Subject: Wrist motor for our six-axis arm

We build industrial robot arms and need a complete motor for the axis that rolls the tool: an AC servo motor with a holding brake, a resolver and a helical pinion. We will take 3,000 a year and aim to pay 300 euros each.

It must give 1.8 N m continuously and 5.2 N m at peak, is rated at 650 W and runs up to 4,500 rpm. The axis reverses at almost every move, so keep the rotor's inertia low. Cogging should stay under 2% of the continuous torque. With the power off, the brake must hold the continuous torque. An emergency stop cuts motor and brake together, perhaps at full speed.

The gearbox has four M5 threads on a 58 mm square round a 37 mm opening, with gear oil behind it. Our fitters set the backlash by sliding the whole motor up to 0.5 mm each way, and turn its shaft from the rear. The mating gear fixes the pinion: 14 teeth, normal module 1.25, pressure angle 20 degrees, right-hand helix of 20 degrees, profile shift +0.5, teeth from 20 to 38 mm ahead of the gearbox face.

Behind that face there is room 80 mm square and 220 mm long, leads aside. The mass limit is 3.5 kg. The air is dusty and reaches 40 °C. Our connection box closes the rear, 0.7 mm off the motor's face. Seen from the rear, its three M4 screws are at (30.5, 17), (-30.5, 17) and (30.5, -17) mm from the shaft.

The drive gives 230 V between phases, 4 A continuously and 12 A at peak. The brake output is 24 V, 1.5 A. The resolver input works at 7 V, 10 kHz, ratio 0.5, and there is a PTC input. Our harness takes a 3 x 3 latching power plug and a nine-way D-sub.

You have the usual small-motor works: winding, welding, press work, forging, machining, gear cutting, sintering, moulding, casting and finishing, with catalogue suppliers.

**Design reasoning**

**What the teeth do to the shaft**

I start at the pinion, because the gear fixes it. Its pitch diameter is 1.25 × 14 / cos 20° = 18.6 mm. At 5.2 N m the teeth therefore push with 558 N tangentially, 216 N radially and 203 N along the shaft. At 1.8 N m the thrust is 70 N. The load acts 29 mm ahead of the flange, outside both bearings.

The tip is 22.4 mm across. If I cut the teeth on the shaft itself, neither a 15 mm lip seal nor a 17 mm bearing can pass over them. A bored pinion fares no better: the tooth roots are at 16.7 mm, so an 11 mm bore leaves 2.9 mm of wall, and the slot for a 4 mm key takes 1.8 mm of that. I turn it round and give the pinion a solid 11 mm shank that is pressed into the hollow nose of the shaft after the seal is in. A hard knurled tip behind the shank cuts its own splines in the tempered shaft, so nothing has to be clocked. At the mouth of the socket the peak bending moment is 8.1 N m over a section modulus of 131 mm³, about 62 MPa. The hollow shaft behind it sees 19.6 N m over 265 mm³, or 74 MPa. Tripled for notches, both stay under the 450 MPa or so that these steels bear in reversed bending.

The front bearing is a sealed 6003 centred 11 mm behind the flange's face, and the rear one a 6001 at 157 mm. The front one sees 600 N × 186/146 = 764 N at peak. It also takes the thrust, so its outer ring is bonded and clamped under a plate, and its inner ring sits between a shoulder and a circlip. The rear bearing floats against two nested wave washers of 40 N each. Their 80 N exceeds the 70 N of continuous thrust but not the 203 N at peak.

**Torque in 80 mm**

A wider rotor would make a shorter motor. Going from a 33 to a 40 mm bore cuts the stack from 70 to 48 mm at the same torque, but inertia rises by (40/33)² = 1.47. The stator, scaled with it, reaches 73 mm and leaves 3.5 mm a side for wall and screws. I stay with a 60 mm stator, 33 mm bore and 70 mm stack. At 1.8 N m the shear on the 32 mm rotor is 16 kPa, a normal figure for a motor cooled through its skin.

There are twelve teeth and eight poles, with one coil on each tooth. A distributed winding would need heads of 15 mm or more where these need 6, and would use up most of the spare length. Each phase has four coils of 38 turns. With about 0.85 T in the gap they link 63 mWb, so 3.4 A gives 1.5 × 4 × 0.063 × 4.8 = 1.8 N m. At 4,500 rpm the same flux makes about 145 V between phases, well under 230 V. The copper loses 3 × 3.4² × 1.6 Ω = 55 W cold, and more when hot.

Cogging repeats every 15 degrees. I set the magnets in two rows of eight, 7.5 degrees apart, so that the rows cancel. The rotor sheet has its poles 3.75 degrees off its key, and the rear half of the stack is simply turned over. One die therefore makes both halves, which the price asks for.

**A frame in three pieces**

The price also decides the frame. Milling the front end from solid starts with a 72 × 72 × 47 mm block of 0.66 kg, most of it chips, so both end shields are die-cast in A380 and machined only where something fits. The middle could be cast too, but 1.5 degrees of draft over 77 mm is 2 mm a side to bore away again. It is a sawn length of 6063 extrusion. Channels along its corners leave 7 mm round the centre line of each M5 mounting screw.

The stator is shrunk into that housing. The punched rim and the bore leave 0.07 to 0.185 mm of grip. Aluminium outgrows steel by about 11 millionths per kelvin, so the smallest grip lasts until both reach about 126 °C. Heating the housing to 190 °C opens it by 0.23 mm, enough to drop the stator in.

The flange is 72 mm square. Its 6.6 mm holes let the motor slide 0.8 mm on M5 screws, and the 35 mm boss has 1 mm all round in the opening. An O-ring in the flange face and a fluororubber lip seal keep the oil out.

**A brake that may drop at speed**

A toothed or pin lock would be shorter, but it would drop into a turning rotor at an emergency stop. I use a friction disc. Six springs of 34 N press an armature against it, and it against a counter plate. Two faces at 20.5 mm mean radius and a friction of 0.3 hold 2 × 0.3 × 205 × 0.0205 = 2.5 N m; at 0.25 it is still 2.1 N m.

Three ground spacers set the gap at 0.15 mm, guide the armature and take its torque. The disc floats on a square hub, so the gap depends neither on the shaft's position nor on the heat of the frame. The coil takes 18 W, or 0.75 A. I estimate a hot pull of 430 N across the new gap and 235 N at 0.25 mm, the wear limit.

The brake lies between the rotor and the rear bearing. The bearing's hub reaches into a recess in the yoke and the two overlap by 4.6 mm. A drawn cup shields the bearing from friction dust.

**Leads and feedback**

A bought size 21 resolver sits directly on the shaft, and its stator turns for alignment before it is clamped. Three PTC beads sit on coil heads, one in each phase. A ring board joins the coils in series and in a star. The five stator leads pass the brake in a glass sleeve along a cast channel. The two brake wires join them, and a rubber grommet grips all seven. Earth has its own screw.

**Putting it together**

The wound stator goes into the hot housing. The motor is then built on its rotor: front shield with its bearing, circlip, stator, brake hub, then the rear shield with bearing and finished brake. While the hub and rear bearing are pressed on, the bare shaft nose stands on the anvil, so the front bearing takes none of the force. The seal and pinion follow, then resolver, grommet, earth, gasket and plugs. An M4 thread in the shaft's tail takes the fitter's tool.

The price of the pressed pinion is that the seal cannot be changed without pulling it, so that is a job for our works. The brake needs the rear shield off.

**Against the brief**

- **Torque:** 1.8 and 5.2 N m are calculated; to be tested. Heat leaves the 1.8 N m open: at 140 °C the copper loses 80 W, and 0.05 m² of skin sheds about 40 W at 80 K above the air. Your gearbox must take the rest, which we have to ask you, or the stack must grow.
- **650 W:** at 1.8 N m this is reached at 3,450 rpm. The voltage allows it; heating in 40 °C air is to be tested.
- **4,500 rpm:** 230 V suffices at 3.4 A if a phase has under 15 mH, which is to be measured; to be tested.
- **Inertia:** kept low by the narrow rotor. The brief sets no figure.
- **Cogging:** estimated under 1%; to be tested.
- **Holding:** 2.1 N m calculated at the low friction value; to be tested after running in. The brake does not hold peak torque.
- **Emergency stop at speed:** heat and wear to be tested with the arm's own inertia.
- **Room:** met, 72 of 80 mm square and 199 of 220 mm behind the gearbox face.
- **Mass:** about 3.1 kg estimated; to be weighed.
- **Backlash travel:** met, 0.8 mm each way for your 0.5 mm. Turning the shaft needs 24 V on the brake.
- **Gearbox, pinion, box screws, plugs and supplies:** met as specified, with 3.4 A continuous, 10 A peak (both rise as the magnets warm, so check them hot) and 0.75 A for the brake. The opening in your box must also clear the grommet and the earth screw, which stands 6 mm off the rear face.
- **Oil and dust:** to be tested. The resolver relies on your box for cover.
- **Price:** not costed; to be worked out against your 300 euros. The cast shields, the extruded housing, the single rotor sheet and the catalogue bearings and resolver serve it.

Three other weak spots stay open. Above the continuous torque, thrust can overcome the washers and let the rotor shift by the front bearing's play; they must give over 203 N together, with the bearings' life worked out to suit. Both stacks rest on punched edges, so every lot must be gauged. At the wear limit the brake magnet has only about 15% in hand over its springs; unless a hot test at 21.6 V proves the estimated pull, that limit must come down.

design.py (build123d, millimetres) builds the pieces and their assembly, and ends with product, the parts list, where each made piece names the folder of its shop programs. Its other words: bodies: what moves as one, the first standing still; joins: how the copies of a body hold; joints: a tree, each at 0 in the pose drawn; after: joints that move first; flexible: thin and springy; stops: copies that meet at the end of a range; springs: their two ends; cables: drawn only; order: each copy with the way it comes from, and how far; show: about six seconds of the product at work; stands: false if it is held, hung or bolted down; mounted: what a wall, door or bench holds; part_of: the larger machine; in_place: wound, tied or threaded where it sits; yearly: how many are made in a year; spec: the ratings, loads, sizes and flows of such a product; drives: what moves each axis; tolerances: datums, sizes and fits that matter, by piece. Part 1 of 3:

FILE: design.py
"""Wrist-axis AC servo motor with holding brake, resolver and helical pinion."""

import math
from functools import cache

from build123d import *

# Each piece is built about its own Z axis, which lies along the shaft. Names in _X are stations behind the flange face.

# Body
BODY = 70
FRONT_L, HOUSING_L, REAR_L = 38, 77, 60
CHANNEL_WALL, CHANNEL_ROOT, CHANNEL_FILLET, BODY_EDGE = 22, 34, 2, 3
FLANGE, FLANGE_T, FLANGE_CORNER, FLANGE_EDGE = 72, 8, 6, 1
MOUNT_PITCH, MOUNT_HOLE = 58, 6.6  # M5 screws with room to shift, for setting the backlash
BOSS_D, BOSS_L, NOSE_D, NOSE_L = 35, 9, 32, 3
ORING_BORE, ORING_CORD, GROOVE_W, GROOVE_DEPTH = 39, 2.5, 3.3, 2
ORING_GRIP = 0.5  # the groove's outer wall is so much smaller than the ring, and keeps it in
REAR_END_L, CORNER_CUT, CORNER_EDGE = 11, 16, 1.5
CHANNEL_END_FILLET, CHANNEL_RIM = 1.2, 1.8
SCALLOP_R, SCALLOP_DEPTH, SCALLOP_DROP = 16, 1.6, 11
GASKET_T = 1  # free; the arm's connection box squeezes it by a third
LABEL_L, LABEL_H, LABEL_T, LABEL_X = 33, 19, 0.1, 67.5
TIE_FAR, TIE_NEAR, TIE_HOLE, TIE_SEAT_D = 30.5, 17, 4.5, 7.5
FRONT_TIE_L, REAR_TIE_L, TIE_GRIP = 40, 50, 8
REGISTER_D, SPIGOT_L, REGISTER_DEPTH, SPIGOT_PLAY = 63, 3, 3.5, 0.03
BOX_THREAD = 8.5  # three M4 holes for the arm's connection box
LEAD_IN, EDGE_BREAK = 0.5, 0.3
FLANGE_BREAK, GROOVE_BREAK = 0.4, 0.2  # round the flange face, and on both edges of the O-ring's groove
AXIS_Z = FLANGE / 2
REAR_X = FRONT_L + HOUSING_L
END_X = REAR_X + REAR_L
REAR_PARTING = REAR_L - REAR_END_L + 2
GROOVE_D = ORING_BORE + 2 * ORING_CORD - ORING_GRIP
FRONT_PARTING = FLANGE_T - FLANGE_EDGE
QUARTERS = [(1, 1), (-1, 1), (-1, -1), (1, -1)]
FRONT_TIES = [(a * TIE_FAR, b * TIE_NEAR) for a, b in QUARTERS]
REAR_TIES = [(y, x) for x, y in FRONT_TIES]
BOX_HOLES = [(x, y) for x, y in FRONT_TIES if max(x, y) > 0]
MOUNT_HOLES = [(a * MOUNT_PITCH / 2, b * MOUNT_PITCH / 2) for a, b in QUARTERS]

# Die castings
STOCK, CAST_FILLET = 0.5, 0.8
FLANGE_DRAFT, FRONT_DRAFT, REAR_DRAFT = 2, 1, 0.7
CORE_DRAFT, BOSS_DRAFT = 1.5, 3.5
FRONT_WEB, RIB_T, RIB_TOP = 5, 3, 12.5
LOBE_D, FRONT_HUB_D = 7, 43
REAR_FLOOR, PAD_D, REAR_POCKET_FLOOR = 43, 51, 46
REAR_POCKET_ID, REAR_POCKET_OD = 36, 49.4
CHANNEL_END, BAY_W, BAY_REACH = 48, 19, 31.5
BAY_CORNER, CORED_LEAD, M4_CORE = 3, 7, 3.2

# Sealed bearings 6003 and 6001 (ISO 15), lip seal (DIN 3760), circlip (DIN 471)
FRONT_BEARING, FRONT_BEARING_X, FRONT_RINGS = (17, 35, 10), 6, (22.8, 29.2)
REAR_BEARING, REAR_BEARING_X, REAR_RINGS = (12, 28, 8), 153, (17.1, 22.9)
SEAL_D, SEAL_OD, SEAL_W = 15, 28, 7
SEAL_DEPTH, SEAL_NOSE, SEAL_RAMP = 7.3, 13, 2.5
WEB_HOLE, RELIEF_D, RELIEF_X = 25, 29, 2  # the circlip goes in through the web
GLUE_PLAY, GLUE_GROOVE_D, GLUE_GROOVE_W = 0.02, 35.8, 2  # adhesive for the front outer ring
GLUE_NOTCH, GLUE_ANGLE = 3, 45
CIRCLIP_T, CIRCLIP_GROOVE, CIRCLIP_SLOT, CIRCLIP_LUG = 1, 16.2, 1.1, 3.8
CIRCLIP_B, CIRCLIP_GAP, CIRCLIP_EYE = 2.3, 3.3, 1.7
WAVE_OD, WAVE_ID, WAVE_T, WAVE_HIGH = 27.6, 23, 0.3, 1.4
WAVE_WASHERS = 2  # nested: 80 N, against 70 N of thrust from the teeth at rated torque
PLATE_T, PLATE_OD, PLATE_ID = 2, 43, 30
PLATE_EAR, PLATE_PCD, PLATE_NIP = 9, 45, 0.2  # the bearing and the resolver's flange stand proud by the nip
M3_HOLE, M3_SCREW_L, PLATE_THREAD = 3.4, 8, 7
REAR_HUB_D, REAR_HUB_TOP, REAR_HUB_END = 34, 37.4, 50
REAR_HUB_CHAMFER, REAR_HOLE, YOKE_PILOT_L = 1, 20, 1.5
DUST_T, DUST_DEPTH, DUST_HOLE = 0.5, 2.7, 18
DUST_BEND, DUST_GRIP = 1.5, 0.08
PLATE_X, CIRCLIP_X = FRONT_BEARING_X + FRONT_BEARING[2], FRONT_BEARING_X - CIRCLIP_T
FRONT_HUB_TOP = PLATE_X - PLATE_NIP
FRONT_BORE_D, GLUE_X = FRONT_BEARING[1] + GLUE_PLAY, FRONT_BEARING_X + (FRONT_BEARING[2] - GLUE_GROOVE_W) / 2
WAVE_X = REAR_BEARING_X + REAR_BEARING[2]
SEAT_FLOOR = WAVE_X + WAVE_HIGH + (WAVE_WASHERS - 1) * WAVE_T - REAR_X

# Stator: 12 teeth, each needle-wound with 38 turns of 0.6 wire. Liners and wedges shut each slot, with 2.5 mm of creepage to the steel.
SHEET, SHEETS, STACK_X = 0.35, 200, 38
STATOR_D, STATOR_BORE, STATOR_SHRINK, SHOULDER_D = 60, 33, 0.09, 58.5
STATOR_LIMITS = [-0.005, 0.08]  # on the sheet's rim, which grows as the die wears
FREE_BORE_D, FREE_BORE_L = 60.3, 8  # the shrink fit starts behind this, so that it does not swell the front spigot
NIB_W, NIB_TOP, NIB_ANGLE = 3, 31.6, 252  # a nib on each sheet keys the stack to a groove of the housing
NIB_PLAY, NIB_CORNER = 0.4, 0.5
TEETH, TOOTH_W, TOOTH_NECK, SLOT_BOTTOM = 12, 5, 18, 27
SLOT_CORNER, SLOT_MOUTH, SLOT_MOUTH_AT = 0.6, 2, 17.3
PEG_R, PEG_D, PEG_L, PEG_HOLE = 27.6, 1.5, 2, 1.8  # three pegs of each insulator sit in holes of the stack
LINER_T, LINER_CUFF = 0.25, 2.5
NEEDLE_LANE, WEDGE_BLADE, WEDGE_HEAD, WEDGE_PLAY = 1.7, 1.5, 3.6, 0.2
INSULATOR_T, INSULATOR_OD, INSULATOR_ID = 1.5, 57.6, 33.2
INSULATOR_H, RIM_ID, SADDLE_H, SADDLE_EDGE = 8, 55, 3, 1
LIP_T, LIP_H, LUG_W = 1.2, 6.5, 4
LUG_H, MOULD_DRAFT, MOULD_FILLET = 2, 1, 0.5
COIL_START, COIL_END, COIL_HEAD = 19.1, 26.5, 6
COIL_BEND, COIL_WIRE = 2.5, 0.6
BOARD_T, BOARD_ID, NOTCH_W = 1.6, 23, 4.4
NOTCH_R, NOTCH_CORNER = 27.1, 0.6
COIL_PAD_R, COIL_PAD_HOLE, PHASE_PAD_R = 24.9, 0.9, 21.5
PHASE_PAD_HOLE, PAD_SPREAD = 1.2, 7.5
SENSOR_R, SENSOR_HOLE, SENSOR_SIZE, SENSOR_AT = 23.5, 2.4, (5, 3, 1.8), 22.6  # over its sleeves
STACK_L = SHEET * SHEETS
STACK_END = STACK_X + STACK_L
PITCH = 360 / TEETH
BOARD_X = STACK_END + INSULATOR_H
SENSOR_ANGLES = [k * PITCH for k in range(3)]  # one on a coil of each phase

# Rotor: 8 poles. The magnets' edges fall away and the two rows stand half a cog apart, which leaves under 1% of cogging.
POLES, CORE_FLATS, CORE_D = 8, 26, 29
CORE_BORE, CORE_GRIP = 18, 0.03
CORE_LIMITS = [-0.035, 0.02]  # on the sheet's bore, which closes as the punch wears
MAGNET_W, MAGNET_L, MAGNET_D = 9.6, 35, 31.4
MAGNET_CROWN, MAGNET_EDGE, MAGNET_PLAY, BAND_D = 7, 1.6, 0.2, 32
KEY_W, KEY_FLOOR, KEY_PLAY = 3, 8, 0.15
RING_D, RING_T = 30, 3
SHAFT_NOSE_X, TRACK_END_X, COLLAR_D = -17, 2.5, 21
HUB_SEAT_D, HUB_GRIP, WAIST_D, SLIP = 15, 0.02, 14.5, 0.02
RELIEF_W, RELIEF_DEPTH, FLAT_DEPTH = 1.5, 0.3, 0.5
FLAT_L, GAUGE_THREAD = 6, 8
K5 = 0.005  # the middle of the bearing seats' band (ISO 286)
COLLAR_END_X = STACK_X - RING_T
SKEW = 180 / math.lcm(TEETH, POLES)

# Pinion, right-handed. Its ground shank is pressed into the shaft, and its hard knurled tip cuts its own splines there.
PINION_W, PINION_X = 18, -38
MODULE, PINION_TEETH, HELIX = 1.25, 14, 20
SHIFT, PRESSURE_ANGLE, BACKLASH = 0.5, 20, 0.06
SHANK_D, SHANK_L, SHANK_GRIP, NECK_FILLET = 11, 15, 0.02, 2
KNURL_D, KNURL_L, KNURL_GRIP = 8, 7, 0.08
PITCH_D = MODULE * PINION_TEETH / math.cos(math.radians(HELIX))
TIP_D = PITCH_D + 2 * MODULE * (1 + SHIFT)

# Brake, a closed unit: 205 N of springs grip a floating disc on both faces at 20.5 mm mean radius, 2.5 N m at a friction of 0.3.
# Three ground spacers set the gap. At 140 C and 21.6 V the magnet pulls 430 N across it, and 235 N at the wear limit of 0.25.
YOKE_D, YOKE_L, YOKE_BORE = 58, 23, 16
YOKE_RECESS_D, YOKE_RECESS, YOKE_PILOT_PLAY = 36, 5.4, 0.05
YOKE_X, YOKE_PCD, YOKE_THREAD, BRAKE_GAP = 134, 43, 4.8, 0.15
WINDOW_ID, WINDOW_OD, WINDOW_DEPTH, WIRE_SLOT = 31, 46, 13.5, 4
BOBBIN_L, BOBBIN_WALL, BOBBIN_CHEEK = 13, 0.9, 1.2
BOBBIN_RIM, BOBBIN_PLAY, BRAKE_COIL_D = 1, 0.2, 44.8
SPRING_PCD, SPRING_COUNT, SPRING_D, SPRING_WIRE, SPRING_COILS = 23.5, 6, 5, 0.8, 8
SPRING_FREE, POCKET_D, POCKET_DEPTH = 16, 5.3, 11
ARMATURE_D, ARMATURE_T, ARMATURE_BORE, ARMATURE_NOTCH = 57, 3.8, 16, 5.3
SPACER_PCD, SPACER_D, SPACER_BORE = 52, 5, 3.1
COUNTER_T, COUNTER_BORE, COUNTER_HOLE = 2.8, 28, 3.2
BRAKE_SCREW_L, BRAKE_THREAD = 16, 6
DISC_D, DISC_T, DISC_BAND_ID, DISC_DISH = 46, 4.5, 36, 0.3
DISC_PLAY, DISC_CORNER = 0.15, 1.5
HUB_X, HUB_L, HUB_D = 120.5, 9, 25
HUB_FLATS, HUB_FLAT_L, HUB_LEAD_IN = 20, 5, 0.8
HUB_KEY_W, HUB_KEY_L, HUB_KEY_SUNK, HUB_KEY_RISE = 4, 8, 2.5, 1.8  # DIN 6885
ARMATURE_X = YOKE_X - BRAKE_GAP - ARMATURE_T
DISC_X = ARMATURE_X - DISC_T
COUNTER_X = DISC_X - COUNTER_T
SPACER_L = YOKE_X - DISC_X
HUB_KEY_X, HUB_KEY_FLOOR = HUB_X + HUB_L / 2, HUB_SEAT_D / 2 - HUB_KEY_SUNK
YOKE_SEAT = YOKE_X + YOKE_L - REAR_X
SPRING_L = POCKET_DEPTH + BRAKE_GAP

# Resolver, size 21 servo mount
RESOLVER_D, RESOLVER_END_X = 49, 193
RESOLVER_X, RESOLVER_FLANGE_D, RESOLVER_FLANGE_T, RESOLVER_PLAY = 166, 52.4, 3, 0.05
RESOLVER_BORE, RESOLVER_GAP_D, RESOLVER_GAP = 9.52, 33, 0.3
RESOLVER_RIM, RESOLVER_DISH = 2.5, 2
RESOLVER_HUB_D, RESOLVER_HUB_L, RESOLVER_SCREW_L = 20, 6, 5
CLAMP_R, CLAMP_ANGLES, CLAMP_D, CLAMP_T = 29.3, (135, 315), 9, 1.5
CLAMP_POCKET, CLAMP_SCREW_L, CLAMP_THREAD = 10, 6, 5.5
SHAFT_END_X = RESOLVER_END_X + RESOLVER_HUB_L
RESOLVER_SCREW_X = RESOLVER_END_X + RESOLVER_HUB_L / 2
RESOLVER_SEAT = RESOLVER_X - REAR_X
CLAMP_FLOOR = RESOLVER_SEAT + RESOLVER_FLANGE_T - PLATE_NIP

# Leads
SLEEVE_D, SIGNAL_ANGLE, SIGNAL_X = 6, 135, 184
GUARD_L, GUARD_W, GUARD_T, GUARD_ANGLE = 9, 5, 1.5, 148
LEAD_R, LEAD_ANGLE, CHANNEL_D, LEAD_HOLE = 31, 210, 9.6, 7
BUSH_D, BUSH_L, BUSH_TIP, BUSH_SPREAD = 7.5, 8, 6.9, 1.6
BUSH_FLANGE_D, BUSH_FLANGE_T = 10, 2
EARTH_ANGLE, EARTH_TURN, EARTH_RING = 228, 350, 7.6
EARTH_HOLE, EARTH_T, EARTH_REACH = 4.3, 0.8, 5.3
EARTH_BARREL, EARTH_H, EARTH_SCREW_L = 3, 5, 8
LOCK_WASHER, LOCK_SPLIT = (4.1, 7, 1.2), 0.3  # DIN 7980
GASKET_BORE, GASKET_KEY_HOLE, GASKET_BOX_HOLE, GASKET_CLEAR = 50, 3.2, 3.2, 0.2
PHASE_WIRE, THIN_WIRE, SIGNAL_WIRE = 1.3, 1, 0.8
LOOM_D, LOOM_LANE, LOOM_L = 4.4, (0.5, 0), 17  # a glass sleeve takes the stator's five leads past the brake as one
STRAP_W, STRAP_T, STRAP_HEAD, STRAP_BITE = 2.5, 1, (3.6, 5, 4.7), 0.4
PLUG_W, PLUG_L, PLUG_PITCH, PLUG_CAVITY = 18, 24, 5.08, 3.4
PLUG_SHROUD, PLUG_WALL, PLUG_PIN, CONTACT_AT = 9, 1.5, 1.6, 6
DSUB_FLANGE, DSUB_HOLES, DSUB_SHELL, DSUB_MOUTH = (30.8, 12.5, 0.8), 25, (16.9, 8.4), 6  # IEC 60807-3
DSUB_BACK, DSUB_PITCH, DSUB_ROWS = 6, 2.74, 2.84
STATOR_TURN = LEAD_ANGLE + PAD_SPREAD - PITCH
# Where each wire lies in the channel: outward, and along the rim. They fan out to the grommet's holes.
PHASE_LANES = [(0, k * PHASE_WIRE) for k in (-1, 0, 1)]
THERMISTOR_LANES, BRAKE_LANES = [[(way * 1.15, k * 0.6) for k in (-1, 1)] for way in (1, -1)]


def polar(radius, angle):
    return (radius * math.cos(math.radians(angle)), radius * math.sin(math.radians(angle)))


def lean(length, draft):
    return length * math.tan(math.radians(draft))


def half_section(points):
    """A face of (radius, z) corners, to be revolved about Z."""
    return Face(Wire.make_polygon([(r, 0, z) for r, z in points]))


def core_section(points):
    """A half section of die steel, with its outside corners rounded where they lie in the metal."""
    section, ends = half_section(points), (min(z for _, z in points), max(z for _, z in points))
    for a, b, c in zip(points, points[1:], points[2:]):
        turn = (b[0] - a[0]) * (c[1] - b[1]) - (b[1] - a[1]) * (c[0] - b[0])
        if turn > 0.5 * math.dist(a, b) * math.dist(b, c) and b[1] not in ends:
            section = section.fillet_2d(CAST_FILLET, [section.vertices().sort_by_distance((b[0], 0, b[1]))[0]])
    return section


@cache
def core_pin(d, length, draft=BOSS_DRAFT):
    """Runs down from z = 0 to a rounded tip."""
    with BuildPart() as pin:
        Cone(d / 2 - lean(length, draft), d / 2, length, align=(Align.CENTER, Align.CENTER, Align.MAX))
        fillet(pin.faces().sort_by(Axis.Z)[0].edges(), CAST_FILLET)
    return pin.part


def tapped(size, depth):
    """Half section of a blind tapped hole that runs down from z = 0, with the drill's run-on and point."""
    pitch = {3: 0.5, 4: 0.7}[size]
    core, floor = (size - pitch) / 2, -depth - 2 * pitch
    return [(0, 0), (size / 2, 0), (size / 2, -depth), (core, -depth), (core, floor), (0, floor - lean(core, 20))]


@cache
def tapped_hole(size, depth):
    with BuildPart() as hole:
        revolve(half_section(tapped(size, depth)), Axis.Z)
    return hole.part


def circles(part, d, z):
    """The round edges of one diameter at one level."""
    return [e for e in part.edges().filter_by(GeomType.CIRCLE) if abs(2 * e.radius - d) < 0.01 and abs(e.arc_center.Z - z) < 0.01]


def body_outline(grow=0.0):
    """Square with four channelled corners; grow offsets it for draft."""
    half, wall = BODY / 2 + grow, CHANNEL_WALL + grow
    with BuildSketch() as outline:
        Rectangle(2 * half, 2 * wall)
        Rectangle(2 * wall, 2 * half)
        Circle(CHANNEL_ROOT + grow)
        fillet([v for v in outline.vertices() if max(abs(v.X), abs(v.Y)) > half - 0.01], BODY_EDGE + grow)
        fillet([v for v in outline.vertices() if abs(math.hypot(v.X, v.Y) - CHANNEL_ROOT - grow) < 0.01 and abs(v.Y) > 1], CHANNEL_FILLET - grow)
    return outline.sketch


def octagon(grow=0.0, scallop=False):
    with BuildSketch() as outline:
        Rectangle(BODY + 2 * grow, BODY + 2 * grow)
        chamfer(outline.vertices(), CORNER_CUT + grow * (2 - math.sqrt(2)))
        fillet(outline.vertices(), CORNER_EDGE + grow)
        if scallop:
            with Locations((SCALLOP_DEPTH - BODY / 2 - SCALLOP_R, -SCALLOP_DROP)):
                Circle(SCALLOP_R - grow, mode=Mode.SUBTRACT)
    return outline.sketch


# ---------------------------------------------------------------- frame


CHANNELS = [(a * LEAD_R * math.cos(math.radians(LEAD_ANGLE)), b * LEAD_R * math.sin(math.radians(LEAD_ANGLE))) for a, b in QUARTERS]


def front_core():
    """The die steel that forms the room for the winding head, round the ribbed bearing hub, and hollows the four lobes that take no screw."""
    depth, hub_h = FRONT_L + STOCK - FRONT_WEB, FRONT_HUB_TOP + STOCK - FRONT_WEB
    with BuildPart() as core:
        with BuildSketch(Plane.XY.offset(FRONT_WEB + depth)):
            Circle(REGISTER_D / 2 - STOCK)
            with Locations(*[(y, x) for x, y in CHANNELS]):
                Circle(CHANNEL_D / 2)
        extrude(amount=-depth, taper=CORE_DRAFT)
        with BuildSketch(Plane.XY.offset(FRONT_WEB)) as hub:
            Circle(FRONT_HUB_D / 2 + lean(hub_h, BOSS_DRAFT))
            with PolarLocations(PLATE_PCD / 2, 4):
                Circle(LOBE_D / 2 + lean(hub_h, BOSS_DRAFT))
            fillet(hub.vertices(), CAST_FILLET)
        extrude(amount=hub_h, taper=BOSS_DRAFT, mode=Mode.SUBTRACT)
        with BuildSketch(Plane.XY.offset(FRONT_WEB)):
            with PolarLocations(PLATE_PCD / 2, 4):
                Rectangle(REGISTER_D / 4, RIB_T + lean(RIB_TOP - FRONT_WEB, BOSS_DRAFT), align=(Align.MIN, Align.CENTER))
        extrude(amount=RIB_TOP - FRONT_WEB, taper=BOSS_DRAFT, mode=Mode.SUBTRACT)
        fillet(core.edges().group_by(Axis.Z)[0], CAST_FILLET)
    return core.part


@cache
def front_shield_casting():
    """Parted where the flange's rounded back edge starts, with stock on every face that fits."""
    top, hub_top, head = FRONT_L + STOCK, FRONT_HUB_TOP + STOCK, FRONT_L + TIE_GRIP - FRONT_TIE_L
    seat, relief, seal = FRONT_BEARING[1] / 2 - STOCK, RELIEF_D / 2 - STOCK, SEAL_OD / 2 - STOCK
    nose, seal_floor, seat_floor, hole = -BOSS_L - STOCK, SEAL_DEPTH - BOSS_L - STOCK, FRONT_BEARING_X + STOCK, WEB_HOLE / 2 - STOCK
    with BuildPart() as casting:
        with BuildSketch(Plane.XY.offset(FRONT_PARTING)) as widest:
            RectangleRounded(FLANGE, FLANGE, FLANGE_CORNER)
        extrude(amount=-FRONT_PARTING - STOCK, taper=FLANGE_DRAFT)
        extrude(widest.sketch, amount=FLANGE_EDGE, taper=FLANGE_DRAFT)
        fillet(casting.faces().sort_by(Axis.Z)[-1].edges(), FLANGE_EDGE)
        extrude(Pos(Z=FRONT_PARTING) * body_outline(lean(top - FRONT_PARTING, FRONT_DRAFT)), amount=top - FRONT_PARTING, taper=FRONT_DRAFT)
        fillet(casting.edges(Select.NEW), FLANGE_EDGE)
        revolve(half_section([(0, -STOCK), (BOSS_D / 2 + STOCK + lean(BOSS_L, BOSS_DRAFT), -STOCK), (BOSS_D / 2 + STOCK, NOSE_L + nose), (NOSE_D / 2 + STOCK, nose), (0, nose)]), Axis.Z)
        fillet(casting.faces().filter_by(Plane.XY).sort_by(Axis.Z)[1].inner_wires()[0].edges(), CAST_FILLET)
        add(front_core(), mode=Mode.SUBTRACT)
        # cored bores, the notch that feeds adhesive to the bearing, mounting holes, and leads for the case screws
        revolve(core_section([(0, nose), (seal, nose), (seal - lean(seal_floor - nose, BOSS_DRAFT), seal_floor), (hole, seal_floor),
                              (hole - lean(RELIEF_X + STOCK - seal_floor, BOSS_DRAFT), RELIEF_X + STOCK), (relief - lean(seat_floor - RELIEF_X - STOCK, BOSS_DRAFT), RELIEF_X + STOCK),
                              (relief, seat_floor), (seat - lean(hub_top - seat_floor, BOSS_DRAFT), seat_floor), (seat, hub_top), (0, hub_top)]), Axis.Z, mode=Mode.SUBTRACT)
        with Locations((*polar(seat, GLUE_ANGLE), hub_top)):
            add(core_pin(GLUE_NOTCH + 2 * STOCK, hub_top - GLUE_X), mode=Mode.SUBTRACT)
        mouth = (MOUNT_HOLE - STOCK) / 2
        waist = mouth - lean(FRONT_PARTING + STOCK, BOSS_DRAFT)
        pins = revolve(half_section([(0, -STOCK), (mouth, -STOCK), (waist, FRONT_PARTING), (waist + lean(FLANGE_EDGE, BOSS_DRAFT), FLANGE_T), (0, FLANGE_T)]), Axis.Z, mode=Mode.PRIVATE)
        with Locations(*MOUNT_HOLES):
            add(pins, mode=Mode.SUBTRACT)
        with Locations(Plane.XY.reverse().offset(STOCK)), Locations(*FRONT_TIES):
            add([core_pin(TIE_SEAT_D - STOCK, head), core_pin(TIE_HOLE, head + CORED_LEAD)], mode=Mode.SUBTRACT)
    return casting.part


FRONT_FACE = [(NOSE_D / 2, -BOSS_L), (BOSS_D / 2, NOSE_L - BOSS_L), (BOSS_D / 2, 0), (FLANGE, 0)]
SEAL_BORE = [(SEAL_OD / 2 + LEAD_IN / 2, -BOSS_L), (SEAL_OD / 2, 2 * LEAD_IN - BOSS_L), (SEAL_OD / 2, SEAL_DEPTH - BOSS_L), (WEB_HOLE / 2, SEAL_DEPTH - BOSS_L)]
FRONT_BORE = [(FRONT_BORE_D / 2 + LEAD_IN, FRONT_HUB_TOP), (FRONT_BORE_D / 2, FRONT_HUB_TOP - LEAD_IN), (FRONT_BORE_D / 2, FRONT_BEARING_X),
              (RELIEF_D / 2, FRONT_BEARING_X), (RELIEF_D / 2, RELIEF_X), (WEB_HOLE / 2, RELIEF_X)]
REGISTER_LEAD_IN = 0.3
REGISTER = [(REGISTER_D / 2 + REGISTER_LEAD_IN, 0), (REGISTER_D / 2, REGISTER_LEAD_IN), (REGISTER_D / 2, REGISTER_DEPTH), (REGISTER_D / 2 - 2, REGISTER_DEPTH)]


def make_front_shield():
    """The boss and the flange face are masked from the paint, and stay bright. The flange's cut edges are broken."""
    hub_r = (PLATE_PCD + LOBE_D) / 2 + 1
    with BuildPart() as shield:
        add(front_shield_casting())
        revolve(half_section([(0, -2 * BOSS_L), (0, -BOSS_L), *FRONT_FACE, (FLANGE, -2 * BOSS_L)]), Axis.Z, mode=Mode.SUBTRACT)
        revolve(half_section([(0, -BOSS_L), *SEAL_BORE, *FRONT_BORE[::-1], (hub_r, FRONT_HUB_TOP), (hub_r, FRONT_L - REGISTER_DEPTH),
                              *[(r, FRONT_L - z) for r, z in REGISTER[::-1]], (FLANGE, FRONT_L), (FLANGE, 2 * FRONT_L), (0, 2 * FRONT_L)]), Axis.Z, mode=Mode.SUBTRACT)
        with Locations((0, 0, GLUE_X)):
            Cylinder(GLUE_GROOVE_D / 2, GLUE_GROOVE_W, align=(Align.CENTER, Align.CENTER, Align.MIN), mode=Mode.SUBTRACT)
        with BuildSketch():
            Circle(GROOVE_D / 2)
            Circle(GROOVE_D / 2 - GROOVE_W, mode=Mode.SUBTRACT)
        extrude(amount=GROOVE_DEPTH, mode=Mode.SUBTRACT)
        with BuildSketch():
            with Locations(*MOUNT_HOLES):
                Circle(MOUNT_HOLE / 2)
        extrude(amount=FLANGE_T, mode=Mode.SUBTRACT)
        with Locations(Plane.XY.reverse()), Locations(*FRONT_TIES):
            CounterBoreHole(TIE_HOLE / 2, TIE_SEAT_D / 2, FRONT_L + TIE_GRIP - FRONT_TIE_L, FRONT_L)
        with Locations((0, 0, FRONT_HUB_TOP)), PolarLocations(PLATE_PCD / 2, 4):
            add(tapped_hole(3, PLATE_THREAD), mode=Mode.SUBTRACT)
        flange_face = shield.faces().filter_by(Plane.XY).filter_by_position(Axis.Z, -0.01, 0.01).sort_by(SortBy.AREA)[-1]
        chamfer(flange_face.outer_wire().edges(), FLANGE_BREAK)
        for z, d, size in ((0, GROOVE_D, GROOVE_BREAK), (0, GROOVE_D - 2 * GROOVE_W, GROOVE_BREAK), (0, TIE_SEAT_D, EDGE_BREAK), (0, MOUNT_HOLE, EDGE_BREAK), (FLANGE_T, MOUNT_HOLE, EDGE_BREAK)):
            chamfer(circles(shield, d, z), size)
    return shield.part


SPIGOT_R = (REGISTER_D - SPIGOT_PLAY) / 2
SPIGOT = [(SPIGOT_R - REGISTER_LEAD_IN, SPIGOT_L), (SPIGOT_R, SPIGOT_L - REGISTER_LEAD_IN), (SPIGOT_R, 0), (BODY, 0)]
SHOULDER_Z = STACK_X - FRONT_L
HOUSING_BORE = [(STATOR_D / 2 + LEAD_IN, HOUSING_L + SPIGOT_L), (STATOR_D / 2, HOUSING_L + SPIGOT_L - 2 * LEAD_IN)]
FREE_BORE = [(STATOR_D / 2, SHOULDER_Z + FREE_BORE_L), (FREE_BORE_D / 2, SHOULDER_Z + FREE_BORE_L - 2 * LEAD_IN), (FREE_BORE_D / 2, SHOULDER_Z)]
TIE_THREAD = TIE_GRIP + 1.2


def housing_section():
    """As extruded, with the groove for the stator's nibs."""
    with BuildSketch() as section:
        add(body_outline())
        Circle(SHOULDER_D / 2, mode=Mode.SUBTRACT)
        with PolarLocations(NIB_TOP + NIB_PLAY, 1, NIB_ANGLE):
            RectangleRounded(2 * NIB_W, NIB_W + NIB_PLAY, NIB_CORNER, align=(Align.MAX, Align.CENTER), mode=Mode.SUBTRACT)
    return section.sketch


def make_stator_housing():
    with BuildPart() as housing:
        extrude(Pos(Z=-SPIGOT_L) * housing_section(), amount=HOUSING_L + 2 * SPIGOT_L)
        revolve(half_section([*[(r, -z) for r, z in SPIGOT], (BODY, -SPIGOT_L)]), Axis.Z, mode=Mode.SUBTRACT)
        revolve(half_section([*[(r, HOUSING_L + z) for r, z in SPIGOT], (BODY, HOUSING_L + SPIGOT_L)]), Axis.Z, mode=Mode.SUBTRACT)
        revolve(half_section([(0, HOUSING_L + SPIGOT_L), *HOUSING_BORE, *FREE_BORE, (0, SHOULDER_Z)]), Axis.Z, mode=Mode.SUBTRACT)
        with Locations(Plane.XY.reverse()), Locations(*FRONT_TIES):
            add(tapped_hole(4, TIE_THREAD), mode=Mode.SUBTRACT)
        with Locations((0, 0, HOUSING_L)), Locations(*REAR_TIES):
            add(tapped_hole(4, TIE_THREAD), mode=Mode.SUBTRACT)
    return housing.part


def rear_channel():
    """The die steel that forms one corner channel of the rear shield."""
    wall = CHANNEL_WALL - lean(STOCK, REAR_DRAFT)
    with BuildPart() as channel:
        with BuildSketch(Plane.XY.offset(-STOCK)) as outline:
            with Locations((wall, wall)):
                Rectangle(CHANNEL_WALL, CHANNEL_WALL, align=Align.MIN)
            Circle(CHANNEL_ROOT - lean(STOCK, REAR_DRAFT), mode=Mode.SUBTRACT)
            fillet(outline.vertices().sort_by_distance((0, 0, 0))[:2], CHANNEL_FILLET + lean(REAR_PARTING, REAR_DRAFT))
        extrude(amount=REAR_L - REAR_END_L + STOCK, taper=REAR_DRAFT)
        fillet(channel.faces().sort_by(Axis.Z)[-1].edges(), CHANNEL_END_FILLET)
    return channel.part


def rear_bay():
    """The die steel that cores out the end wall behind one flat."""
    with BuildPart() as bay:
        with BuildSketch(Plane.XY.offset(REAR_L + STOCK)):
            with Locations((BAY_REACH, 0)):
                RectangleRounded(BAY_REACH - REAR_POCKET_ID / 2, BAY_W, BAY_CORNER, align=(Align.MAX, Align.CENTER))
        extrude(amount=REAR_POCKET_FLOOR - REAR_L - STOCK, taper=BOSS_DRAFT)
        fillet(bay.faces().sort_by(Axis.Z)[0].edges(), CAST_FILLET)
    return bay.part


LEAD, EARTH_SCREW = polar(LEAD_R, LEAD_ANGLE), polar(LEAD_R, EARTH_ANGLE)
CLAMPS = [polar(CLAMP_R, a) for a in CLAMP_ANGLES]


@cache
def rear_shield_casting():
    """Parted just behind the corner channels, with stock on every face that fits."""
    mouth, pad, hub_top, top = REGISTER_D / 2 - STOCK, YOKE_SEAT - STOCK, REAR_HUB_TOP - STOCK, REAR_L + STOCK
    seat, seat_floor, hole = REAR_BEARING[1] / 2 - STOCK, SEAT_FLOOR - STOCK, REAR_HOLE / 2 - STOCK
    pilot, head = RESOLVER_FLANGE_D / 2 - STOCK, REAR_L + TIE_GRIP - REAR_TIE_L
    widest = Pos(Z=REAR_PARTING) * octagon(lean(REAR_PARTING, REAR_DRAFT), scallop=True)
    with BuildPart() as casting:
        extrude(widest, amount=-REAR_PARTING - STOCK, taper=REAR_DRAFT)
        with PolarLocations(0, 4):
            add(rear_channel(), mode=Mode.SUBTRACT)
        fillet([e for e in casting.edges(Select.NEW) if (e @ 0.5).Z > 0], CHANNEL_RIM)
        extrude(widest, amount=top - REAR_PARTING, taper=FLANGE_DRAFT)
        # room for the brake, with the yoke's pad and the bearing hub; then the resolver's recess
        revolve(core_section([(0, -STOCK), (mouth, -STOCK), (mouth - lean(REAR_FLOOR + STOCK, CORE_DRAFT), REAR_FLOOR), (PAD_D / 2 + STOCK, REAR_FLOOR), (PAD_D / 2, pad),
                              (YOKE_RECESS_D / 2 + 1.5 * STOCK, pad), (REAR_HUB_D / 2 + STOCK, hub_top), (seat, hub_top),
                              (seat - lean(seat_floor - hub_top, BOSS_DRAFT), seat_floor), (hole, seat_floor), (hole - lean(REAR_HUB_END - seat_floor, BOSS_DRAFT), REAR_HUB_END),
                              (REAR_POCKET_ID / 2 - STOCK, REAR_HUB_END), (REAR_POCKET_ID / 2, REAR_POCKET_FLOOR), (REAR_POCKET_OD / 2, REAR_POCKET_FLOOR),
                              (pilot, top), (0, top)]), Axis.Z, mode=Mode.SUBTRACT)
        # the four lobes that take no screw are hollow, and one of them carries the leads
        with Locations(Plane.XY.reverse().offset(STOCK)), Locations(*CHANNELS):
            add(core_pin(CHANNEL_D, CHANNEL_END + STOCK, CORE_DRAFT), mode=Mode.SUBTRACT)
        # under the gasket the end wall is cored out between its bosses and in the one corner that takes neither a clamp nor the leads, and every larger hole has a cored lead
        with PolarLocations(0, 4):
            add(rear_bay(), mode=Mode.SUBTRACT)
        with Locations((0, 0, top)):
            with Locations(*CLAMPS, polar(CLAMP_R, CLAMP_ANGLES[0] - 90)):
                add(core_pin(CLAMP_POCKET - STOCK, REAR_L - CLAMP_FLOOR), mode=Mode.SUBTRACT)
            with Locations(*REAR_TIES):
                add(core_pin(TIE_SEAT_D - STOCK, head + CORED_LEAD), mode=Mode.SUBTRACT)
            with Locations(LEAD):
                add(core_pin(LEAD_HOLE - STOCK, BUSH_L), mode=Mode.SUBTRACT)
            with Locations(*BOX_HOLES, EARTH_SCREW):
                add(core_pin(M4_CORE, CORED_LEAD), mode=Mode.SUBTRACT)
    return casting.part


YOKE_PILOT_D = YOKE_RECESS_D - YOKE_PILOT_PLAY
RESOLVER_PILOT_D = RESOLVER_FLANGE_D + RESOLVER_PLAY
BRAKE_ANGLES = [LEAD_ANGLE + a for a in (60, 180, 300)]
YOKE_SCREWS = [polar(YOKE_PCD / 2, a) for a in BRAKE_ANGLES]


def make_rear_shield():
    bore, floor, hub, step = REAR_BEARING[1] / 2, SEAT_FLOOR, REAR_HUB_D / 2, YOKE_SEAT - YOKE_PILOT_L
    pilot, pad, inner = RESOLVER_PILOT_D / 2, PAD_D / 2 + 2, REAR_POCKET_ID / 2
    with BuildPart() as shield:
        add(rear_shield_casting())
        revolve(half_section([(0, -1), (BODY, -1), (BODY, 0), *REGISTER, (pad, REGISTER_DEPTH), (pad, YOKE_SEAT), (YOKE_PILOT_D / 2, YOKE_SEAT), (YOKE_PILOT_D / 2, step),
                              (hub, step), (hub, REAR_HUB_TOP + REAR_HUB_CHAMFER), (hub - REAR_HUB_CHAMFER, REAR_HUB_TOP), (bore + LEAD_IN, REAR_HUB_TOP), (bore, REAR_HUB_TOP + LEAD_IN),
                              (bore, floor), (REAR_HOLE / 2, floor), (REAR_HOLE / 2, REAR_HUB_END), (inner, REAR_HUB_END), (inner, RESOLVER_SEAT), (pilot, RESOLVER_SEAT),
                              (pilot, REAR_L - LEAD_IN), (pilot + LEAD_IN, REAR_L), (BODY, REAR_L), (BODY, REAR_L + 1), (0, REAR_L + 1)]), Axis.Z, mode=Mode.SUBTRACT)
        with Locations((0, 0, REAR_L)):
            with Locations(*REAR_TIES):
                CounterBoreHole(TIE_HOLE / 2, TIE_SEAT_D / 2, REAR_L + TIE_GRIP - REAR_TIE_L, REAR_L)
            with Locations(LEAD):
                Hole(LEAD_HOLE / 2, REAR_L - CHANNEL_END + 2)
            with Locations(*CLAMPS):
                Hole(CLAMP_POCKET / 2, REAR_L - CLAMP_FLOOR)
            with Locations(*BOX_HOLES, EARTH_SCREW):
                add(tapped_hole(4, BOX_THREAD), mode=Mode.SUBTRACT)
        with Locations((0, 0, CLAMP_FLOOR)), Locations(*CLAMPS):
            add(tapped_hole(3, CLAMP_THREAD), mode=Mode.SUBTRACT)
        with Locations((0, 0, REAR_POCKET_FLOOR)), Locations(*YOKE_SCREWS):
            Hole(M3_HOLE / 2, REAR_POCKET_FLOOR - YOKE_SEAT)
    return shield.part


def make_clamp_plate():
    with BuildPart() as plate:
        with BuildSketch() as flat:
            Circle(PLATE_OD / 2)
            with PolarLocations(PLATE_PCD / 2, 4):
                Circle(PLATE_EAR / 2)
            fillet(flat.vertices(), PLATE_T)
            Circle(PLATE_ID / 2, mode=Mode.SUBTRACT)
            with PolarLocations(PLATE_PCD / 2, 4):
                Circle(M3_HOLE / 2, mode=Mode.SUBTRACT)
        extrude(amount=PLATE_T)
    return plate.part


def make_dust_shield():
    inner = (REAR_HUB_D - DUST_GRIP) / 2
    with BuildPart() as cup:
        with BuildSketch(Plane.XZ) as section:
            Polygon((DUST_HOLE / 2, -DUST_T), (inner + DUST_T, -DUST_T), (inner + DUST_T, DUST_DEPTH), (inner, DUST_DEPTH), (inner, 0), (DUST_HOLE / 2, 0), align=None)
            fillet(section.vertices().sort_by_distance((inner, 0, 0))[0], DUST_BEND)
            fillet(section.vertices().sort_by_distance((inner + DUST_T, -DUST_T, 0))[0], DUST_BEND + DUST_T)
        revolve(axis=Axis.Z)
    return cup.part


def make_rear_gasket():
    barrel = Vector(EARTH_SCREW) + Vector(polar(EARTH_REACH, EARTH_TURN))
    with BuildPart() as gasket:
        with BuildSketch():
            add(octagon(GASKET_CLEAR))
            Circle(GASKET_BORE / 2, mode=Mode.SUBTRACT)
            for centre, d in ((Vector(LEAD), BUSH_FLANGE_D), (Vector(EARTH_SCREW), EARTH_RING), (barrel, EARTH_BARREL + 1)):
                SlotCenterPoint(centre / 2, centre, d + 2 * GASKET_CLEAR, mode=Mode.SUBTRACT)
            Polygon((0, 0), LEAD, EARTH_SCREW, align=None, mode=Mode.SUBTRACT)
            with Locations(*REAR_TIES, *CLAMPS):
                Circle(GASKET_KEY_HOLE / 2, mode=Mode.SUBTRACT)
            with Locations(*BOX_HOLES):
                Circle(GASKET_BOX_HOLE / 2, mode=Mode.SUBTRACT)
        extrude(amount=GASKET_T)
    return gasket.part


def make_label():
    with BuildPart() as label:
        with BuildSketch():
            RectangleRounded(LABEL_L, LABEL_H, LEAD_IN)
        extrude(amount=LABEL_T)
    return label.part


def fanned(lane):
    return (BUSH_SPREAD * lane[0], BUSH_SPREAD * lane[1])


def make_lead_grommet():
    """Its seat squeezes it onto each wire, which seals the exit and takes the pull."""
    with BuildPart() as bush:
        revolve(half_section([(0, -BUSH_L), (BUSH_TIP / 2, -BUSH_L), (BUSH_D / 2, 2 * LEAD_IN - BUSH_L), (BUSH_D / 2, 0), (BUSH_FLANGE_D / 2, 0),
                              (BUSH_FLANGE_D / 2, BUSH_FLANGE_T), (0, BUSH_FLANGE_T)]), Axis.Z)
        fillet(bush.faces().sort_by(Axis.Z)[-1].edges(), LEAD_IN)
        for lanes, wire in ((PHASE_LANES, PHASE_WIRE), (THERMISTOR_LANES + BRAKE_LANES, THIN_WIRE)):
            with Locations(*map(fanned, lanes)):
                Hole(wire / 2)
    return bush.part


# ---------------------------------------------------------------- stator


def flank(along, off):
    """A point beside the tooth that bounds a slot on +X: along the tooth, and off its middle."""
    half = math.radians(PITCH / 2)
    return (along * math.cos(half) + off * math.sin(half), along * math.sin(half) - off * math.cos(half))


def slot_wall(inset=0.0):
    """One side of a slot, from its mouth by the tooth's neck to its bottom corner; inset moves it into the slot."""
    half, off = math.radians(PITCH / 2), TOOTH_W / 2 + inset
    mouth, neck = Vector(SLOT_MOUTH_AT, SLOT_MOUTH / 2), Vector(flank(TOOTH_NECK, TOOTH_W / 2))
    off_tip, off_flank = (mouth - neck).normalized().rotate(Axis.Z, 90), Vector(flank(0, 1))
    mouth, neck = mouth + off_tip * inset, neck + (off_tip + off_flank) * (inset / (1 + off_tip.dot(off_flank)))
    return [(mouth.X, mouth.Y), (neck.X, neck.Y), flank((SLOT_BOTTOM - inset - off * math.sin(half)) / math.cos(half), off)]


def mirrored(points):
    return [*[(x, -y) for x, y in points], *points[::-1]]


def slot_outline():
    with BuildSketch() as slot:
        Polygon(*mirrored([(STATOR_BORE / 2 - 1, SLOT_MOUTH / 2), *slot_wall()]), align=None)
        fillet(slot.vertices().group_by(Axis.X)[-1], SLOT_CORNER)
    return slot.sketch


def make_stator_lamination():
    with BuildPart() as sheet:
        with BuildSketch():
            Circle((STATOR_D + STATOR_SHRINK) / 2)
            with PolarLocations(NIB_TOP, 1, NIB_ANGLE - STATOR_TURN):
                RectangleRounded(NIB_W, NIB_W, NIB_CORNER, align=(Align.MAX, Align.CENTER))
            Circle(STATOR_BORE / 2, mode=Mode.SUBTRACT)
            with PolarLocations(0, TEETH, PITCH / 2):
                add(slot_outline(), mode=Mode.SUBTRACT)
            with PolarLocations(PEG_R, 3):
                Circle(PEG_HOLE / 2, mode=Mode.SUBTRACT)
        extrude(amount=SHEET)
    return sheet.part


LINER_L = STACK_L + 2 * LINER_CUFF


def make_slot_liner():
    """Its two flaps lie under the tooth tips, right up to the slot's mouth."""
    with BuildPart() as liner:
        with BuildSketch() as section:
            Polygon(*mirrored(slot_wall()), *mirrored(slot_wall(LINER_T))[::-1], align=None)
            for inset in (0, LINER_T):
                fillet([section.vertices().sort_by_distance((*fold, 0))[0] for fold in mirrored(slot_wall(inset)[1:])], SLOT_CORNER - inset)
        extrude(amount=LINER_L)
    return liner.part


def wedge_section():
    (x, y), (neck_x, neck_y), _ = slot_wall(LINER_T)
    head, blade = WEDGE_HEAD / 2, WEDGE_BLADE / 2
    with BuildSketch() as section:
        Polygon(*mirrored([(x, y), (x + (neck_x - x) * (head - y) / (neck_y - y), head), (COIL_START - WEDGE_PLAY, head), (COIL_START + WEDGE_PLAY, blade),
                           (SLOT_BOTTOM - LINER_T, blade)]), align=None)
    return section.sketch


def make_slot_wedge():
    """Its head shuts the slot's mouth against the liner's flaps, and its blade parts the two phases in the needle's lane."""
    with BuildPart() as wedge:
        extrude(wedge_section(), amount=LINER_L)
    return wedge.part


def make_end_insulator():
    rim, lug_top = lean(INSULATOR_H - INSULATOR_T, MOULD_DRAFT), INSULATOR_H + LUG_H
    with BuildPart() as insulator:
        # plate, and the rim that carries the board, with three lugs that clock it
        revolve(half_section([(INSULATOR_ID / 2, 0), (INSULATOR_OD / 2, 0), (INSULATOR_OD / 2, INSULATOR_T), (INSULATOR_OD / 2 - rim, INSULATOR_H), (RIM_ID / 2 + rim, INSULATOR_H),
                              (RIM_ID / 2, INSULATOR_T), (INSULATOR_ID / 2, INSULATOR_T)]), Axis.Z)
        with BuildSketch():
            with PolarLocations(0, TEETH, PITCH / 2):
                add(slot_outline())
        extrude(amount=INSULATOR_T, mode=Mode.SUBTRACT)
        with BuildSketch(Plane.XY.offset(INSULATOR_H)):
            with PolarLocations(INSULATOR_OD / 2, 3):
                Rectangle(INSULATOR_OD / 4, LUG_W)
            Circle(INSULATOR_OD / 2 - rim, mode=Mode.INTERSECT)
            Circle(RIM_ID / 2 + rim, mode=Mode.SUBTRACT)
        extrude(amount=lug_top - INSULATOR_H)
        # a rounded saddle on each tooth carries the wire over the liner's cuff
        with BuildSketch(Plane.YZ.offset(COIL_START - LIP_T / 2)) as saddle:
            Rectangle(TOOTH_W, SADDLE_H, align=(Align.CENTER, Align.MIN))
            fillet(saddle.vertices().group_by(Axis.Y)[-1], SADDLE_EDGE)
        saddles = extrude(amount=(RIM_ID + LIP_T) / 2 + 2 * rim - COIL_START, mode=Mode.PRIVATE)
        with PolarLocations(0, TEETH):
            add(saddles)
        # lips that keep the coil heads out of the bore
        with BuildSketch(Plane.XY.offset(INSULATOR_T)):
            with PolarLocations(COIL_START - LIP_T / 2, TEETH):
                Rectangle(LIP_T, TOOTH_W - 2 * LINER_T)
        extrude(amount=LIP_H - INSULATOR_T, taper=MOULD_DRAFT)
        with BuildSketch():
            with PolarLocations(PEG_R, 3):
                Circle(PEG_D / 2)
        extrude(amount=-PEG_L)
    return insulator.part


def make_stator_coil():
    """It fills its half of each slot as far as the needle's lane."""
    lane = NEEDLE_LANE / 2 / math.cos(math.radians(PITCH / 2))
    with BuildPart() as coil:
        with BuildSketch(Plane.XY.offset(-COIL_HEAD)):
            Polygon(*mirrored([(u, lean(u, PITCH / 2) - lane) for u in (COIL_START, COIL_END)]), align=None)
        extrude(amount=STACK_L + 2 * COIL_HEAD)
        fillet([e for e in coil.edges() if abs((e % 0).X) > 0.5], COIL_BEND)
        with Locations((0, 0, STACK_L / 2)):
            Box(STATOR_D, TOOTH_W + 2 * LINER_T, STACK_L + 2 * SADDLE_H, mode=Mode.SUBTRACT)
            with PolarLocations(SLOT_BOTTOM - LINER_T, 2, -PITCH / 2, 2 * PITCH):
                Box(TOOTH_W, STATOR_D, 2 * STACK_L, align=(Align.MIN, Align.CENTER, Align.CENTER), mode=Mode.SUBTRACT)
    return coil.part


COIL_PADS = [[polar(COIL_PAD_R, k * PITCH + way * PAD_SPREAD) for way in (-1, 1)] for k in range(TEETH)]
PHASE_PADS = [polar(PHASE_PAD_R, k * PITCH - PAD_SPREAD) for k in range(3)]


def board_outline():
    with BuildSketch() as outline:
        Circle(INSULATOR_OD / 2)
        with PolarLocations(NOTCH_R + NOTCH_W, 3):
            RectangleRounded(2 * NOTCH_W, NOTCH_W, NOTCH_CORNER, mode=Mode.SUBTRACT)
        Circle(BOARD_ID / 2, mode=Mode.SUBTRACT)
        with Locations(*[polar(SENSOR_R, a) for a in SENSOR_ANGLES]):
            Circle(SENSOR_HOLE / 2, mode=Mode.SUBTRACT)
    return outline.sketch


def make_connection_board():
    with BuildPart() as board:
        extrude(board_outline(), amount=BOARD_T)
        with Locations(*[pad for pair in COIL_PADS for pad in pair]):
            Hole(COIL_PAD_HOLE / 2)
        with Locations(*PHASE_PADS):
            Hole(PHASE_PAD_HOLE / 2)
    return board.part


def make_thermistor():
    with BuildPart() as sensor:
        Box(*SENSOR_SIZE, align=(Align.CENTER, Align.CENTER, Align.MIN))
        fillet(sensor.edges().filter_by(Axis.Z), LEAD_IN)
    return sensor.part


# ---------------------------------------------------------------- rotor

CORE_SEAT_D, FRONT_SEAT_D, REAR_SEAT_D = CORE_BORE + CORE_GRIP, FRONT_BEARING[0] + K5, REAR_BEARING[0] + K5

# Ground seats from nose to tail: diameter, first and last station
SEATS = [(SEAL_D, SHAFT_NOSE_X, TRACK_END_X), (FRONT_SEAT_D, TRACK_END_X, PLATE_X), (CORE_SEAT_D, COLLAR_END_X, HUB_X),
         (HUB_SEAT_D + HUB_GRIP, HUB_X, HUB_X + HUB_L + 2 * LEAD_IN), (REAR_SEAT_D, REAR_BEARING_X, RESOLVER_X), (RESOLVER_BORE - SLIP, RESOLVER_X, SHAFT_END_X)]
# Grooves: diameter, first and last station. The first takes the circlip, the others let the grinding wheel run out.
GROOVES = [(CIRCLIP_GROOVE, CIRCLIP_X, CIRCLIP_X + CIRCLIP_SLOT),
           *[(d - 2 * RELIEF_DEPTH, end - RELIEF_W, end) for d, _, end in SEATS[:2]],
           *[(d - 2 * RELIEF_DEPTH, start, start + RELIEF_W) for d, start, _ in SEATS[2:]]]
FLAT_HEIGHT, FLAT_X = RESOLVER_BORE / 2 - FLAT_DEPTH, RESOLVER_SCREW_X - FLAT_DEPTH
SOCKET_DRILL, KNURL_DRILL, CENTRE_D = 10.8, 7.8, 5.5
SOCKET_GROUND, KNURL_REAMED, KNURL_DRILLED = 14.5, 23, 24


def shaft_outline(stock=0.0):
    """(radius, station) from nose to tail, with a lead-in on every seat; stock stands on the ground seats."""
    ramp = (SEAL_D - SEAL_NOSE) / 2 + stock
    points = [(SEAL_NOSE / 2, SHAFT_NOSE_X), (SEAL_D / 2 + stock, SHAFT_NOSE_X + SEAL_RAMP * ramp)]
    d, start, end = SEATS[1]
    points += [(SEAL_D / 2 + stock, start + LEAD_IN + stock - (d - SEAL_D) / 2), (d / 2 + stock, start + LEAD_IN + stock), (d / 2 + stock, end), (COLLAR_D / 2, end), (COLLAR_D / 2, COLLAR_END_X)]
    for d, start, end in SEATS[2:]:
        if start == HUB_X:
            points += [(d / 2 + stock, start), (d / 2 + stock, end - 2 * LEAD_IN - 4 * stock), (WAIST_D / 2, end), (WAIST_D / 2, REAR_BEARING_X)]
        else:
            points += [(d / 2 + stock, start), (d / 2 + stock, end - LEAD_IN - stock), (d / 2 - LEAD_IN, end)]
    return points


# The pinion's socket, from its mouth inward: radius and depth
SOCKET = [(SHANK_D / 2 + EDGE_BREAK, 0), (SHANK_D / 2, lean(EDGE_BREAK, 60)), (SHANK_D / 2, SOCKET_GROUND), (SOCKET_DRILL / 2, SOCKET_GROUND), (SOCKET_DRILL / 2, SHANK_L),
          (KNURL_D / 2, SHANK_L), (KNURL_D / 2, KNURL_REAMED), (KNURL_DRILL / 2, KNURL_REAMED), (KNURL_DRILL / 2, KNURL_DRILLED), (0, KNURL_DRILLED + lean(KNURL_DRILL / 2, 20))]


def make_shaft():
    with BuildPart() as shaft:
        revolve(half_section([*shaft_outline(), (CENTRE_D / 2, SHAFT_END_X), (0, SHAFT_END_X - lean(CENTRE_D / 2, 60)), *[(r, SHAFT_NOSE_X + z) for r, z in SOCKET[::-1]]]), Axis.Z)
        for d, start, end in GROOVES:
            revolve(half_section([(d / 2, start), (COLLAR_D, start), (COLLAR_D, end), (d / 2, end)]), Axis.Z, mode=Mode.SUBTRACT)
        with Locations((0, 0, SHAFT_END_X)):
            add(tapped_hole(4, GAUGE_THREAD), mode=Mode.SUBTRACT)
        with BuildSketch(Plane.YZ.offset(KEY_FLOOR)):
            with Locations((0, (STACK_X + HUB_X) / 2)):
                SlotCenterToCenter(HUB_X - STACK_X, KEY_W, rotation=90)
        extrude(amount=KEY_W, mode=Mode.SUBTRACT)
        with BuildSketch(Plane.YZ.offset(HUB_KEY_FLOOR)):
            with Locations((0, HUB_KEY_X)):
                SlotOverall(HUB_KEY_L, HUB_KEY_W, rotation=90)
        extrude(amount=HUB_KEY_W, mode=Mode.SUBTRACT)
        with Locations((FLAT_HEIGHT, 0, FLAT_X)):
            Box(1, COLLAR_D, FLAT_L, align=(Align.MIN, Align.CENTER, Align.CENTER), mode=Mode.SUBTRACT)
    return shaft.part


SHANK_END = SHAFT_NOSE_X + SHANK_L - PINION_X
PINION_L = SHANK_END + KNURL_L
PINION_TWIST = math.degrees(lean(PINION_W, HELIX) / (PITCH_D / 2))
KNURL_RELIEF = (KNURL_D - 2 * RELIEF_DEPTH, SHANK_END, SHANK_END + RELIEF_W)


def pinion_outline(stock=0.0):
    """(radius, z) from the teeth to the knurled tip; stock stands on the ground shank."""
    shank, knurl = (SHANK_D + SHANK_GRIP) / 2 + stock, (KNURL_D + KNURL_GRIP) / 2
    return [(TIP_D / 2 - LEAD_IN, 0), (TIP_D / 2, LEAD_IN), (TIP_D / 2, PINION_W - LEAD_IN), (TIP_D / 2 - LEAD_IN, PINION_W), (shank, PINION_W),
            (shank, SHANK_END - 2 * (LEAD_IN + stock)), (shank - stock - LEAD_IN, SHANK_END), (knurl, SHANK_END), (knurl, PINION_L - 2 * LEAD_IN), (knurl - LEAD_IN, PINION_L)]


def pinion_section():
    """The involute teeth, square to the axis."""
    normal = math.radians(PRESSURE_ANGLE)
    across = math.atan(math.tan(normal) / math.cos(math.radians(HELIX)))
    base, root, top = PITCH_D / 2 * math.cos(across), TIP_D / 2 - 2.25 * MODULE, TIP_D / 2 + 0.1
    at_base = (math.pi / 2 + 2 * SHIFT * math.tan(normal)) / PINION_TEETH - BACKLASH / PITCH_D + math.tan(across) - across
    rolls = [math.sqrt((top / base) ** 2 - 1) * k / 5 for k in range(6)]
    side = [(base * math.hypot(1, t), math.degrees(at_base - t + math.atan(t))) for t in rolls]
    step, foot = 360 / PINION_TEETH, side[0][1] + 1
    with BuildSketch() as section:
        with BuildLine():
            for k in range(PINION_TEETH):
                up, down = [[polar(r, k * step + way * a) for r, a in side] for way in (-1, 1)]
                Line(polar(root, k * step - foot), up[0])
                Spline(*up)
                Line(up[-1], down[-1])
                Spline(*down)
                Line(down[0], polar(root, k * step + foot))
                RadiusArc(polar(root, k * step + foot), polar(root, (k + 1) * step - foot), -root)
        make_face()
    return section.face()


def make_pinion():
    d, start, end = KNURL_RELIEF
    with BuildPart() as pinion:
        add(Solid.extrude_linear_with_rotation(pinion_section(), (0, 0, 0), (0, 0, PINION_W), PINION_TWIST))
        revolve(half_section([(0, 0), *pinion_outline()[:4], (0, PINION_W)]), Axis.Z, mode=Mode.INTERSECT)
        revolve(half_section([(0, PINION_W), *pinion_outline()[4:], (0, PINION_L)]), Axis.Z)
        fillet(pinion.faces().filter_by(Plane.XY).sort_by(Axis.Z)[1].inner_wires()[0].edges(), NECK_FILLET)
        revolve(half_section([(d / 2, start), (SHANK_D, start), (SHANK_D, end), (d / 2, end)]), Axis.Z, mode=Mode.SUBTRACT)
    return pinion.part


def make_rotor_lamination():
    """Its poles stand half the skew off its key, so that the rear half of the stack, turned over, stands the whole skew off the front half."""
    with BuildPart() as sheet:
        with BuildSketch():
            Circle(CORE_D / 2)
            with PolarLocations(CORE_FLATS / 2, POLES, SKEW / 2):
                Rectangle(MAGNET_W, MAGNET_W + MAGNET_PLAY, align=(Align.MIN, Align.CENTER), mode=Mode.SUBTRACT)
            Circle(CORE_BORE / 2, mode=Mode.SUBTRACT)
            with Locations((KEY_FLOOR + KEY_PLAY, 0)):
                Rectangle(KEY_W / 2, KEY_W - KEY_PLAY, align=(Align.MIN, Align.CENTER))
        extrude(amount=SHEET)
    return sheet.part


def make_magnet():
    base, side, crown = CORE_FLATS / 2, MAGNET_W / 2, (math.sqrt(MAGNET_D**2 - MAGNET_CROWN**2) / 2, MAGNET_CROWN / 2)
    with BuildPart() as magnet:
        with BuildSketch():
            with BuildLine():
                flanks = Polyline(*mirrored([crown, (base + MAGNET_EDGE, side), (base, side)]))
                ThreePointArc(flanks @ 1, (MAGNET_D / 2, 0), flanks @ 0)
            make_face()
        extrude(amount=MAGNET_L, dir=(0, 0, 1))
    return magnet.part


def make_ring(inner, outer, length, edge=0.0):
    with BuildPart() as ring:
        with BuildSketch():
            Circle(outer / 2)
            Circle(inner / 2, mode=Mode.SUBTRACT)
        extrude(amount=length)
        if edge:
            chamfer(ring.edges().filter_by(GeomType.CIRCLE), edge)
    return ring.part


def make_magnet_band():
    return make_ring(MAGNET_D, BAND_D, STACK_L)


def make_balance_ring():
    return make_ring(CORE_BORE, RING_D, RING_T, EDGE_BREAK)


# ---------------------------------------------------------------- brake

YOKE_BORES = [(YOKE_RECESS_D / 2 + LEAD_IN, YOKE_L), (YOKE_RECESS_D / 2, YOKE_L - LEAD_IN), (YOKE_RECESS_D / 2, YOKE_L - YOKE_RECESS), (YOKE_BORE / 2, YOKE_L - YOKE_RECESS)]
SPACERS = [polar(SPACER_PCD / 2, a) for a in BRAKE_ANGLES]
SPRINGS = [polar(SPRING_PCD / 2, k * 360 / SPRING_COUNT) for k in range(SPRING_COUNT)]
